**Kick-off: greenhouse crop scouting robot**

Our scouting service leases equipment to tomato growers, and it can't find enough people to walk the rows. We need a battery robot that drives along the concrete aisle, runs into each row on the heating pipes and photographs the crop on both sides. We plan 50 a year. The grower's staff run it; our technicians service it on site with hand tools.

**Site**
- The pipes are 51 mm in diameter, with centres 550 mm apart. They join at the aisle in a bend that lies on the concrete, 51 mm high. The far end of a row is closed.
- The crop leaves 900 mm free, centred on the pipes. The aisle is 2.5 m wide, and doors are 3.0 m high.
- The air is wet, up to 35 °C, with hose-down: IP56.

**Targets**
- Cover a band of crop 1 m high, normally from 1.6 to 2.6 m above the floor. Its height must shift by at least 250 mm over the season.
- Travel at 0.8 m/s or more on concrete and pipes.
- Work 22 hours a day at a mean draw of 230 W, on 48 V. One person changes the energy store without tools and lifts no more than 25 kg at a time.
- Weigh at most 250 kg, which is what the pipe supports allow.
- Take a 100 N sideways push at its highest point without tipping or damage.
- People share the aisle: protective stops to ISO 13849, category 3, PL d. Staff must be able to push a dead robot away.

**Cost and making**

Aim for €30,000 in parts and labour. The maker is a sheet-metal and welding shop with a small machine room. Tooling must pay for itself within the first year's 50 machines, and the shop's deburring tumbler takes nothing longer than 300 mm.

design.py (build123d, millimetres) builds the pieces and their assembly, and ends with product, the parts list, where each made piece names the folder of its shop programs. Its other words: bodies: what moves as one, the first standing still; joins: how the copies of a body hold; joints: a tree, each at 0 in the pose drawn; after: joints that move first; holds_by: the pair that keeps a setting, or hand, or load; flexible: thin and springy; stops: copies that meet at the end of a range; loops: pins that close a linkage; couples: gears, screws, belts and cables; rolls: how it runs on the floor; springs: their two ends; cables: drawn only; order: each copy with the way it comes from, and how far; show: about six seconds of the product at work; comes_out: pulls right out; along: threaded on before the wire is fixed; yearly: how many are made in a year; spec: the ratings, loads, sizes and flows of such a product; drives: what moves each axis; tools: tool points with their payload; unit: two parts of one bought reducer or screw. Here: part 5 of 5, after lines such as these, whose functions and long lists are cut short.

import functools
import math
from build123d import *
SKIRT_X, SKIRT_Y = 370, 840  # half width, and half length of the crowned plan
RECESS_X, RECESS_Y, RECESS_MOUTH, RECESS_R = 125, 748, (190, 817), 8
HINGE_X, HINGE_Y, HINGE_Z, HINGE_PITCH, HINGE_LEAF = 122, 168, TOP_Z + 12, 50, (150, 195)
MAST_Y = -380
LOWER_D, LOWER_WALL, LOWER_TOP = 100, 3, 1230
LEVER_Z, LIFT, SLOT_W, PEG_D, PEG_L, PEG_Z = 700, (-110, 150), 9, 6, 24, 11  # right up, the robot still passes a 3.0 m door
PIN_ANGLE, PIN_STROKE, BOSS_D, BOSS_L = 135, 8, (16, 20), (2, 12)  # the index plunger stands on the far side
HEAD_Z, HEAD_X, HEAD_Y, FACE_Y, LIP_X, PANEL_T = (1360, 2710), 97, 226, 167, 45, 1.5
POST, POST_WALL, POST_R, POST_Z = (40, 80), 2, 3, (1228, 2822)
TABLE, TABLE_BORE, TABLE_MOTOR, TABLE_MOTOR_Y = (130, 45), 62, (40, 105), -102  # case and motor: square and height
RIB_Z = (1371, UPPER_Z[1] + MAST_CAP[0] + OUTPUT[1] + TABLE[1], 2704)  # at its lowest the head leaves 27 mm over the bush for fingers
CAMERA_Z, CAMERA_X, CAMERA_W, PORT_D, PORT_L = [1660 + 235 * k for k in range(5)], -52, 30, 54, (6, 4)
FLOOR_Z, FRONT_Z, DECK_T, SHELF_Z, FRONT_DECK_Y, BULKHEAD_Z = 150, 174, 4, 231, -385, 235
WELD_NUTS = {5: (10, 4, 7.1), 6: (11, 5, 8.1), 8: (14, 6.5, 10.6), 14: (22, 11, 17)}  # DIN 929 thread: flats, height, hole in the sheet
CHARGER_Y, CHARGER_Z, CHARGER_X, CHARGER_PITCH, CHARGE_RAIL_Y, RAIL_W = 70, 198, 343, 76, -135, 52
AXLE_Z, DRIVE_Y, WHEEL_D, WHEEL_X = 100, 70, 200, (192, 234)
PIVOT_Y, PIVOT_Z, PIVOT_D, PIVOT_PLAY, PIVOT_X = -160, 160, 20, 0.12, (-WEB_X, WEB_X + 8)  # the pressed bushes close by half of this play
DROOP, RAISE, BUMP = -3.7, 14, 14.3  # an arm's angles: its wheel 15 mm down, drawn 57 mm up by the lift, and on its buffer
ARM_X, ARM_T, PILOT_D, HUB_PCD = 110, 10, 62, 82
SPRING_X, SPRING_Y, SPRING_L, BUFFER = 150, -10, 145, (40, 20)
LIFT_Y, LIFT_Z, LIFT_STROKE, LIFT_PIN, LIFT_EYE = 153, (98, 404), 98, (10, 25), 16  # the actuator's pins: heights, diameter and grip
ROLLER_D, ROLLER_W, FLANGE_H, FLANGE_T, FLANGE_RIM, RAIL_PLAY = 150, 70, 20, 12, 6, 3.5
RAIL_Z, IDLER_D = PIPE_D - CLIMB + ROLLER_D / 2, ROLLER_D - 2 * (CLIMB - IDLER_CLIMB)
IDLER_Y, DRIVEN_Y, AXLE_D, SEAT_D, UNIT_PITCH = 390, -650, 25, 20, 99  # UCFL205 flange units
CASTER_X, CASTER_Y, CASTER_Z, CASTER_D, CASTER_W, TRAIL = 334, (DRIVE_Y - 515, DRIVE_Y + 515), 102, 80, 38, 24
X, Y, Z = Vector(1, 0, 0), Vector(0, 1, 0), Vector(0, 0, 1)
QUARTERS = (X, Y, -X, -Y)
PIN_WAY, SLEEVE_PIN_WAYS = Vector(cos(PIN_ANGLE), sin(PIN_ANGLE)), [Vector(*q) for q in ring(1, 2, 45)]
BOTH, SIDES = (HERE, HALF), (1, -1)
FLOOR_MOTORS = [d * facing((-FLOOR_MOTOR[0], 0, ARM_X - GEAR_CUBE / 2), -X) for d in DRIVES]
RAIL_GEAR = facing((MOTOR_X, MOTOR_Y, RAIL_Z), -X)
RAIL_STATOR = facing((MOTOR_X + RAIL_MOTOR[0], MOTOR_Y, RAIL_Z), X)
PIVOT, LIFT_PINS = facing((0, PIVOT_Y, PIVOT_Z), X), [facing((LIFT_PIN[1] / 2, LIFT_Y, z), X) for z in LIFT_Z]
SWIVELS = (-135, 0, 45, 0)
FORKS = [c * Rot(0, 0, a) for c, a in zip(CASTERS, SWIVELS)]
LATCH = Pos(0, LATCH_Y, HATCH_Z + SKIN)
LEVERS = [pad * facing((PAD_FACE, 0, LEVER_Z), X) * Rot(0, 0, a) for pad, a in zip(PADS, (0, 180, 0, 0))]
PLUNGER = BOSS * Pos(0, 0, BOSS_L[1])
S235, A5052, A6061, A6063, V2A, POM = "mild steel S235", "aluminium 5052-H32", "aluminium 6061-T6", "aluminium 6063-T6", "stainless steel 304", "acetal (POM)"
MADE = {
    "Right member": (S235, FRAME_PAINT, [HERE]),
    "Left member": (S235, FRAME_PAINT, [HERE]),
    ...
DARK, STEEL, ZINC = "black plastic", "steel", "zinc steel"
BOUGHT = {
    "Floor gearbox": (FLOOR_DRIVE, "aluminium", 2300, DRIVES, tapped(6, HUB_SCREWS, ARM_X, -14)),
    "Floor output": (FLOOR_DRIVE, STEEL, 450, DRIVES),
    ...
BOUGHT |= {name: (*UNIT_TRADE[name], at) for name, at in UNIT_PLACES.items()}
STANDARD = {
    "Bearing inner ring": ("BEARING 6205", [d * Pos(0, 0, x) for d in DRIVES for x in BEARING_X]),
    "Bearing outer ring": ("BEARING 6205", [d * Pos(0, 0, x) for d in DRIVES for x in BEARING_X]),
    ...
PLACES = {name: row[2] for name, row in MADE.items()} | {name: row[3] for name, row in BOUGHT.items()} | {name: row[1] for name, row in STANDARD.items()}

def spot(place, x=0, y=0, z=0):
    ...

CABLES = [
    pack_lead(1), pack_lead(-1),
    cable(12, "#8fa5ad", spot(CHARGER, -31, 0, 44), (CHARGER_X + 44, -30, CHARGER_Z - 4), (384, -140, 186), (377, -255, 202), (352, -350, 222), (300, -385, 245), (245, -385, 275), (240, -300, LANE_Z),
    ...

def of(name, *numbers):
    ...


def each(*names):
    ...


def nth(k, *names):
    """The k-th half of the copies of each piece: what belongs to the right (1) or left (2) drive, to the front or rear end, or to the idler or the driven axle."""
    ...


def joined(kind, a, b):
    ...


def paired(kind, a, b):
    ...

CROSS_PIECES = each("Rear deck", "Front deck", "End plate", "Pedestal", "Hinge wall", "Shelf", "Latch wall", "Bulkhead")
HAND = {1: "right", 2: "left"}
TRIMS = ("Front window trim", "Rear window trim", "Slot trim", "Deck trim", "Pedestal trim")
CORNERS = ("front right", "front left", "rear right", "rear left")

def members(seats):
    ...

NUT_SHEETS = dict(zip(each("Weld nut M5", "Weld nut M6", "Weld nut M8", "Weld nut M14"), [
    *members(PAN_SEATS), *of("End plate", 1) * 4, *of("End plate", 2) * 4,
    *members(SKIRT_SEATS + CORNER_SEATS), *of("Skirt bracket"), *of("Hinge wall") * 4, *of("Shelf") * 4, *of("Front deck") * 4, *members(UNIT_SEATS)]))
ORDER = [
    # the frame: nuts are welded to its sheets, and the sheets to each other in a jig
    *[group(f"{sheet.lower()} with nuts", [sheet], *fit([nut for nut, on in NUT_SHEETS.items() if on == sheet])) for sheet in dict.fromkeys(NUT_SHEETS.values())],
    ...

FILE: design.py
# Steel is MAG welded, its nuts projection welded, aluminium TIG welded; ports are bonded with polyurethane, rim blocks with solvent cement,
# the heat plate with conductive silicone, on which the heat sink lies too.
JOINS = [
    *joined("weld", each("Right member", "Left member"), CROSS_PIECES),
    *paired("weld", each("Rear deck") * 2 + ["Shelf-1"], each("Hinge wall", "Latch wall", "Hinge wall")),
    *[join for k, member in ((1, "Right member"), (2, "Left member")) for join in joined("weld", of(member), of("Caster pad", k, k + 2) + of("Caster cheek", k, k + 2) + nth(k, "Skirt bracket") + of("Detector arm", k, 5 - k))],
    *paired("weld", each("Caster pad", "Bulkhead"), each("Caster cheek", "Front deck", "Rear deck")),
    *paired("weld", NUT_SHEETS, NUT_SHEETS.values()),
    *joined("weld", of("Charge rail"), ["Right member-1", "Skirt bracket-1"]), *joined("weld", of("Switch rail"), nth(2, "Skirt bracket")),
    *joined("weld", of("Plug tab"), of("Pedestal")), *joined("weld", of("Lift rib"), each("Hinge wall", "Shelf")), *paired("weld", of("Pack guide"), of("Hinge wall") * 2 + of("Latch wall") * 2),
    *paired("weld", of("Scanner bracket"), each("Left member", "Right member")), *paired("press", of("Unit pin"), members(PLACES["Unit pin"])),
    *paired("weld", of("Swing arm") * 3, each("Arm tail", "Spring seat", "Pivot tube")), *joined("weld", of("Lift lever"), each("Lift hub", "Stop bar")),
    *paired("press", of("Pivot bush"), of("Pivot tube", 1, 1, 2, 2) + of("Lift hub") * 2),
    *[join for k in (1, 2) for join in joined("press", of("Wheel shaft", k), nth(k, "Bearing inner ring")) + joined("press", of("Bearing housing", k), of("Shaft seal", k))],
    *paired("snap", each("Bearing circlip", "Lift circlip"), each("Bearing housing", "Lift pin")),
    *paired("glue", of("Lamp") * 2, each("Lamp lens", "Lamp clip")), *joined("glue", of("Rim block"), of("Cover")), *paired("press", of("Rim insert"), of("Rim block")),
    *paired("overmould", of("Roller tread"), of("Driven roller")),
    *paired("glue", each("Lid gasket", "Mast gasket", "Hatch gasket", "Rim seal", "Heat plate"), each("Box lid", "Pedestal", "Cover", "Cover", "Box")),
    *paired("glue", each("Head panel seal", "Camera panel seal"), each("Bottom rib", "Top rib") * 2), *joined("glue", of("Box sealant"), of("Box")),
    *joined("weld", of("Mast flange"), each("Mast sleeve", "Gusset", "Aerial plate")), *joined("weld", of("Mast sleeve"), each("Gusset", "Lower tube")),
    ["Plunger boss-1", "Lower tube-1", "weld"], *joined("weld", each("Mast ring", "Mast cap"), of("Upper tube")), *joined("press", of("Sleeve pin"), of("Upper tube")), *joined("press", of("Stop pin"), of("Mast ring")),
    *joined("weld", of("Post"), each("Bottom rib", "Middle rib", "Top rib")), *joined("weld", of("Spine"), each("Middle rib", "Top rib")),
    *paired("weld", of("Panel strip"), of("Post", 1, 2, 2, 1)), *paired("press", of("Post cap"), of("Post") * 2),
    *joined("glue", of("Head panel"), of("Vent filter")), *joined("glue", of("Camera panel"), of("Port frame")),
    *paired("glue", of("Port frame"), of("Port gasket")), *paired("glue", of("Port gasket"), of("Port glass")),
]


def end_fixings(*numbers):
    return [copy for name in ("End washer", "Lock washer", "End screw") for copy in of(name, *numbers)]


BODIES = {"frame": of("Right member")}
for k, hand in HAND.items():
    BODIES[f"{hand} arm"] = nth(k, "Swing arm", "Arm tail", "Spring seat", "Pivot tube", "Bearing housing", "Bearing outer ring", "Bearing circlip", "Shaft seal", "Housing screw",
                                "Floor gearbox", "Floor stator", "Floor brake", "Floor encoder") + of("Pivot bush", 2 * k - 1, 2 * k) + of("Buffer", k)
    BODIES[f"{hand} wheel"] = nth(k, "Wheel shaft", "Bearing inner ring", "Seal sleeve", "Wheel centre", "Wheel tread", "Wheel key", "Gearbox key", "Floor output") + end_fixings(k)
    BODIES[f"{hand} rotor"] = of("Floor rotor", k)
for k, corner_name in enumerate(CORNERS, 1):
    BODIES[f"{corner_name} fork"], BODIES[f"{corner_name} caster"] = of("Caster fork", k), of("Caster wheel", k)
BODIES |= {
    "idler": each("Idler axle", "Idler roller", "Encoder hub") + nth(1, "Flange unit ring", "Roller key") + of("Ring set screw", 1, 2, 5) + end_fixings(3, 4),
    "rail axle": each("Driven axle", "Driven roller", "Roller tread", "Axle pulley", "Pulley key") + nth(2, "Flange unit ring", "Roller key") + of("Ring set screw", 3, 4) + of("Pulley set screw", 1) + end_fixings(5, 6),
    "rail pulley": each("Rail output", "Motor pulley", "Motor key") + of("Pulley set screw", 2),
    "rail rotor": of("Rail rotor"),
    "lift lever": each("Lift lever", "Lift hub", "Stop bar") + of("Pivot bush", 5, 6) + of("Buffer", 7, 8),
    "actuator": of("Lift actuator"),
    "lift rod": each("Lift rod") + of("Lift pin", 1) + of("Lift circlip", 1),
    "hatch": each("Hatch", "Hinge leaf", "Leaf screw", "Leaf nut", "Latch body") + of("Panel nut", 7),
    "latch": each("Latch handle", "Pawl", "Pawl screw"),
    "pin": of("Plunger pin"),
    "upper mast": each("Upper tube", "Mast cap", "Mast ring", "Guide sleeve", "Sleeve pin", "Stop pin", "Clamp pad", "Table output", "Cap screw"),
    "head": each("Rotary table", "Table screw", "Gas spring", "Gas spring nut", "Head gland", "Post", "Post cap", "Bottom rib", "Middle rib", "Top rib", "Panel strip", "Spine", "Steady", "Steady screw", "Steady washer",
                 "Steady nut", "Camera bracket", "Crop camera", "Camera screw", "Spine screw", "Spine nut", "Camera switch", "Strobe board", "Head panel", "Camera panel", "Vent filter", "Port frame", "Port gasket", "Port glass",
                 "Strobe box", "Strobe lid", "Strobe screw", "Strobe gland", "Head panel seal", "Camera panel seal", "Bar light", "Bar screw", "Panel screw") + nth(2, "Board post", "Board screw"),
} | {f"lever {k}": of("Clamp lever", k) for k in (1, 2, 3, 4)}


def hinge(name, on, at, axis, **more):
    return {"name": name, "type": "hinge", "on": on, "moves": name, "at": list(at), "axis": list(axis), **more}


HALF_TURN, ARMS_UP = 180, {f"{hand} arm": RAISE for hand in HAND.values()}
MAST_FREE = {"pin": PIN_STROKE} | {f"lever {k}": 90 for k in (1, 2, 3, 4)}
BOUGHT_MATERIALS = {name: "foam" for name in ("Rim seal", "Hatch gasket", "Head panel seal", "Camera panel seal")} | {name: "rubber EPDM" for name in ("Side window trim", *TRIMS)}
BOUGHT_MATERIALS |= {f"Weld nut M{d}": S235 for d in WELD_NUTS} | {"Box sealant": "silicone", "Bearing circlip": "spring steel"}
SPRINGY = ("Bearing circlip", "Encoder tether")

product = {
    "name": "Greenhouse crop scouting robot",
    "yearly": 50,
    "pieces": {name: {"folder": name.lower().replace(" ", "_"), "material": material, "finish": finish} for name, (material, finish, _) in MADE.items()}
    | {name: {"bought": row[0], "finish": row[1], "grams": row[2], **({"material": BOUGHT_MATERIALS[name]} if name in BOUGHT_MATERIALS else {}), **({"threads": row[4]} if len(row) > 4 else {}),
              **({"flexible": True} if name in SPRINGY else {})} for name, row in BOUGHT.items()}
    | {name: {"bought": row[0], "finish": {"BEARING": STEEL, "INSERT": "brass", "GLAND": "grey plastic"}.get(row[0].split()[0], "stainless steel")} for name, row in STANDARD.items()},
    "bodies": BODIES,
    "joins": JOINS,
    "joints": [
        *[joint for s, hand in zip(SIDES, HAND.values()) for joint in (
            hinge(f"{hand} arm", "frame", (s * ARM_X, PIVOT_Y, PIVOT_Z), X, range=[DROOP, BUMP]),
            hinge(f"{hand} wheel", f"{hand} arm", (s * sum(WHEEL_X) / 2, DRIVE_Y, AXLE_Z), X),
            hinge(f"{hand} rotor", f"{hand} arm", FLOOR_MOTORS[s < 0].position, Y))],
        hinge("lift lever", "frame", PIVOT.position, X),
        hinge("actuator", "frame", (0, LIFT_Y, LIFT_Z[1]), X),
        {"name": "lift", "type": "slide", "on": "actuator", "moves": "lift rod", "at": [0, LIFT_Y, LIFT_Z[0]], "axis": [0, 0, 1], "range": [0, LIFT_STROKE], "after": ARMS_UP},  # it pushes both arms up before it
        hinge("rail axle", "frame", (0, DRIVEN_Y, RAIL_Z), X),
        hinge("rail pulley", "frame", RAIL_GEAR.position, X),
        hinge("rail rotor", "frame", RAIL_STATOR.position, X),
        hinge("idler", "frame", (0, IDLER_Y, RAIL_Z), X),
        *[joint for k, (name, fork) in enumerate(zip(CORNERS, FORKS), 1) for joint in (
            hinge(f"{name} fork", "frame", spot(fork, z=CASTER_Z - 11), Z, holds_by=of("Caster fork", k) + of("Caster plate", k)),
            hinge(f"{name} caster", f"{name} fork", spot(fork, 0, TRAIL, CASTER_D / 2), fork.x_axis.direction))],
        hinge("hatch", "frame", (0, HINGE_Y, HINGE_Z), X, range=[0, 180], after={"latch": 90}, holds_by=["Hinge leaf-1", "Hinge base-1"]),
        hinge("latch", "hatch", LATCH.position, Z, range=[0, 90], holds_by=["Latch handle-1", "Latch body-1"]),
        {"name": "pin", "type": "slide", "on": "frame", "moves": "pin", "at": list(PLUNGER.position), "axis": list(PIN_WAY), "range": [0, PIN_STROKE], "holds_by": ["Plunger pin-1", "Plunger body-1"]},
        {"name": "mast", "type": "slide", "on": "frame", "moves": "upper mast", "at": [0, MAST_Y, LOWER_TOP], "axis": [0, 0, 1], "range": list(LIFT), "after": MAST_FREE, "holds_by": ["Clamp pad-1", "Lower tube-1"]},  # the gas spring carries it, all four pads hold it, and the pin catches it
        {"name": "pan", "type": "hinge", "on": "upper mast", "moves": "head", "at": [0, MAST_Y, RIB_Z[1] - TABLE[1]], "axis": [0, 0, 1], "range": [0, HALF_TURN]},
        *[{"name": f"lever {k}", "type": "screw", "on": "upper mast", "moves": f"lever {k}", "at": list(at.position), "axis": list(way), "pitch": 1.25, "range": [0, 3600], "comes_out": True,
           "holds_by": [f"Clamp lever-{k}", f"Clamp pad-{k}"]} for k, (at, way) in enumerate(zip(LEVERS, QUARTERS), 1)],
    ],
    "stops": [
        *[stop for k, hand in HAND.items() for stop in (
            {"joint": f"{hand} arm", "at": BUMP, "between": of("Arm tail", k) + of("Buffer", k + 4)},
            {"joint": f"{hand} arm", "at": DROOP, "between": of("Arm tail", k) + of("Buffer", k + 6)})],
        *[{"joint": "mast", "at": at, "between": of("Stop pin", k) + of("Lower tube")} for k, at in enumerate(LIFT, 1)],
        {"joint": "hatch", "at": 0, "between": ["Hatch-1", "Hatch gasket-1"]},
    ],
    "loops": [{"between": ["lift rod", "lift lever"], "at": [0, LIFT_Y, LIFT_Z[0]], "axis": [1, 0, 0]}],
    "couples": [
        *[{"follows": f"{hand} rotor", "drive": f"{hand} wheel", "ratio": 30, "between": of("Floor rotor", k) + of("Floor output", k), "unit": True} for k, hand in HAND.items()],
        {"follows": "rail pulley", "drive": "rail axle", "between": ["Motor pulley-1", "Axle pulley-1"], "belt": "Belt-1"},
        {"follows": "rail rotor", "drive": "rail pulley", "ratio": 25, "between": ["Rail rotor-1", "Rail output-1"], "unit": True},
    ],
    # 0.8 N m x 30 x 0.88 and 1.27 N m x 25 x 0.85 at 3,000 rpm: 1.05 m/s on the floor and 0.94 m/s on the pipes; the drivers limit the peak
    # The rotary table: 0.095 N m x 180 x 0.6 at 3,000 rpm; its peak is held to 12 N m, which is 53 N at the head's edge.
    "drives": [
        *[{"joint": f"{hand} wheel", "by": nth(k, "Floor stator", "Floor rotor"), "rated": 21, "peak": 45, "speed": 600, "brake": True} for k, hand in HAND.items()],
        {"joint": "rail axle", "by": each("Rail stator", "Rail rotor"), "rated": 27, "peak": 45, "speed": 720, "brake": True},
        {"joint": "lift", "by": each("Lift actuator", "Lift rod"), "rated": 1500, "peak": 1800, "speed": 12, "brake": True},
        {"joint": "pan", "by": each("Rotary table", "Table output"), "rated": 10, "peak": 12, "speed": 100, "brake": True},
    ],
    "springs": [{"copy": f"Spring-{k}", "from": [f"{hand} arm", [s * SPRING_X, SPRING_Y, SHELF_Z - SPRING_L]], "to": ["frame", [s * SPRING_X, SPRING_Y, SHELF_Z]]} for s, (k, hand) in zip(SIDES, HAND.items())],
    # In a row it rolls on the four rollers, with the wheels drawn up and the casters hanging beside the pipes
    "rolls": {"along": [0, -1, 0], "wheels": [[f"{hand} wheel", f"Wheel tread-{k}"] for k, hand in HAND.items()] + [[f"{name} caster", f"Caster wheel-{k}"] for k, name in enumerate(CORNERS, 1)]},
    "tools": [{"on": "Crop camera-3", "at": [-HEAD_X, MAST_Y, CAMERA_Z[2]], "payload_kg": 0}],  # it carries nothing but its own cameras
    "cables": CABLES,
    "order": ORDER,
    "show": [
        {"move": MAST_FREE | {f"{name} fork": -a for name, a in zip(CORNERS, SWIVELS) if a}, "seconds": 0.4},
        {"move": {"mast": LIFT[1]}, "seconds": 0.8},
        {"move": dict.fromkeys(MAST_FREE, 0), "seconds": 0.2},
        {"move": {"roll": 900}, "light": True, "seconds": 1.3},
        {"move": {"lift": LIFT_STROKE} | ARMS_UP, "seconds": 0.7},
        {"move": {"rail axle": 720, "idler": 720 * ROLLER_D / IDLER_D}, "light": True, "seconds": 0.8},
        {"move": {"pan": HALF_TURN}, "seconds": 1},
        {"move": {"rail axle": 0, "idler": 0}, "light": True, "seconds": 0.6},
        {"move": {"latch": 90}, "seconds": 0.2},
        {"move": {"hatch": 100}, "seconds": 0.6},
    ],
    "spec": {"grams": 200000, "size": [SKIRT_X + 1 + CHARGER_X + 59, 2 * RECESS_MOUTH[1], POST_Z[1] + 3], "volts": 48, "watts": 230, "ip": 56, "run_hours": 22},
}
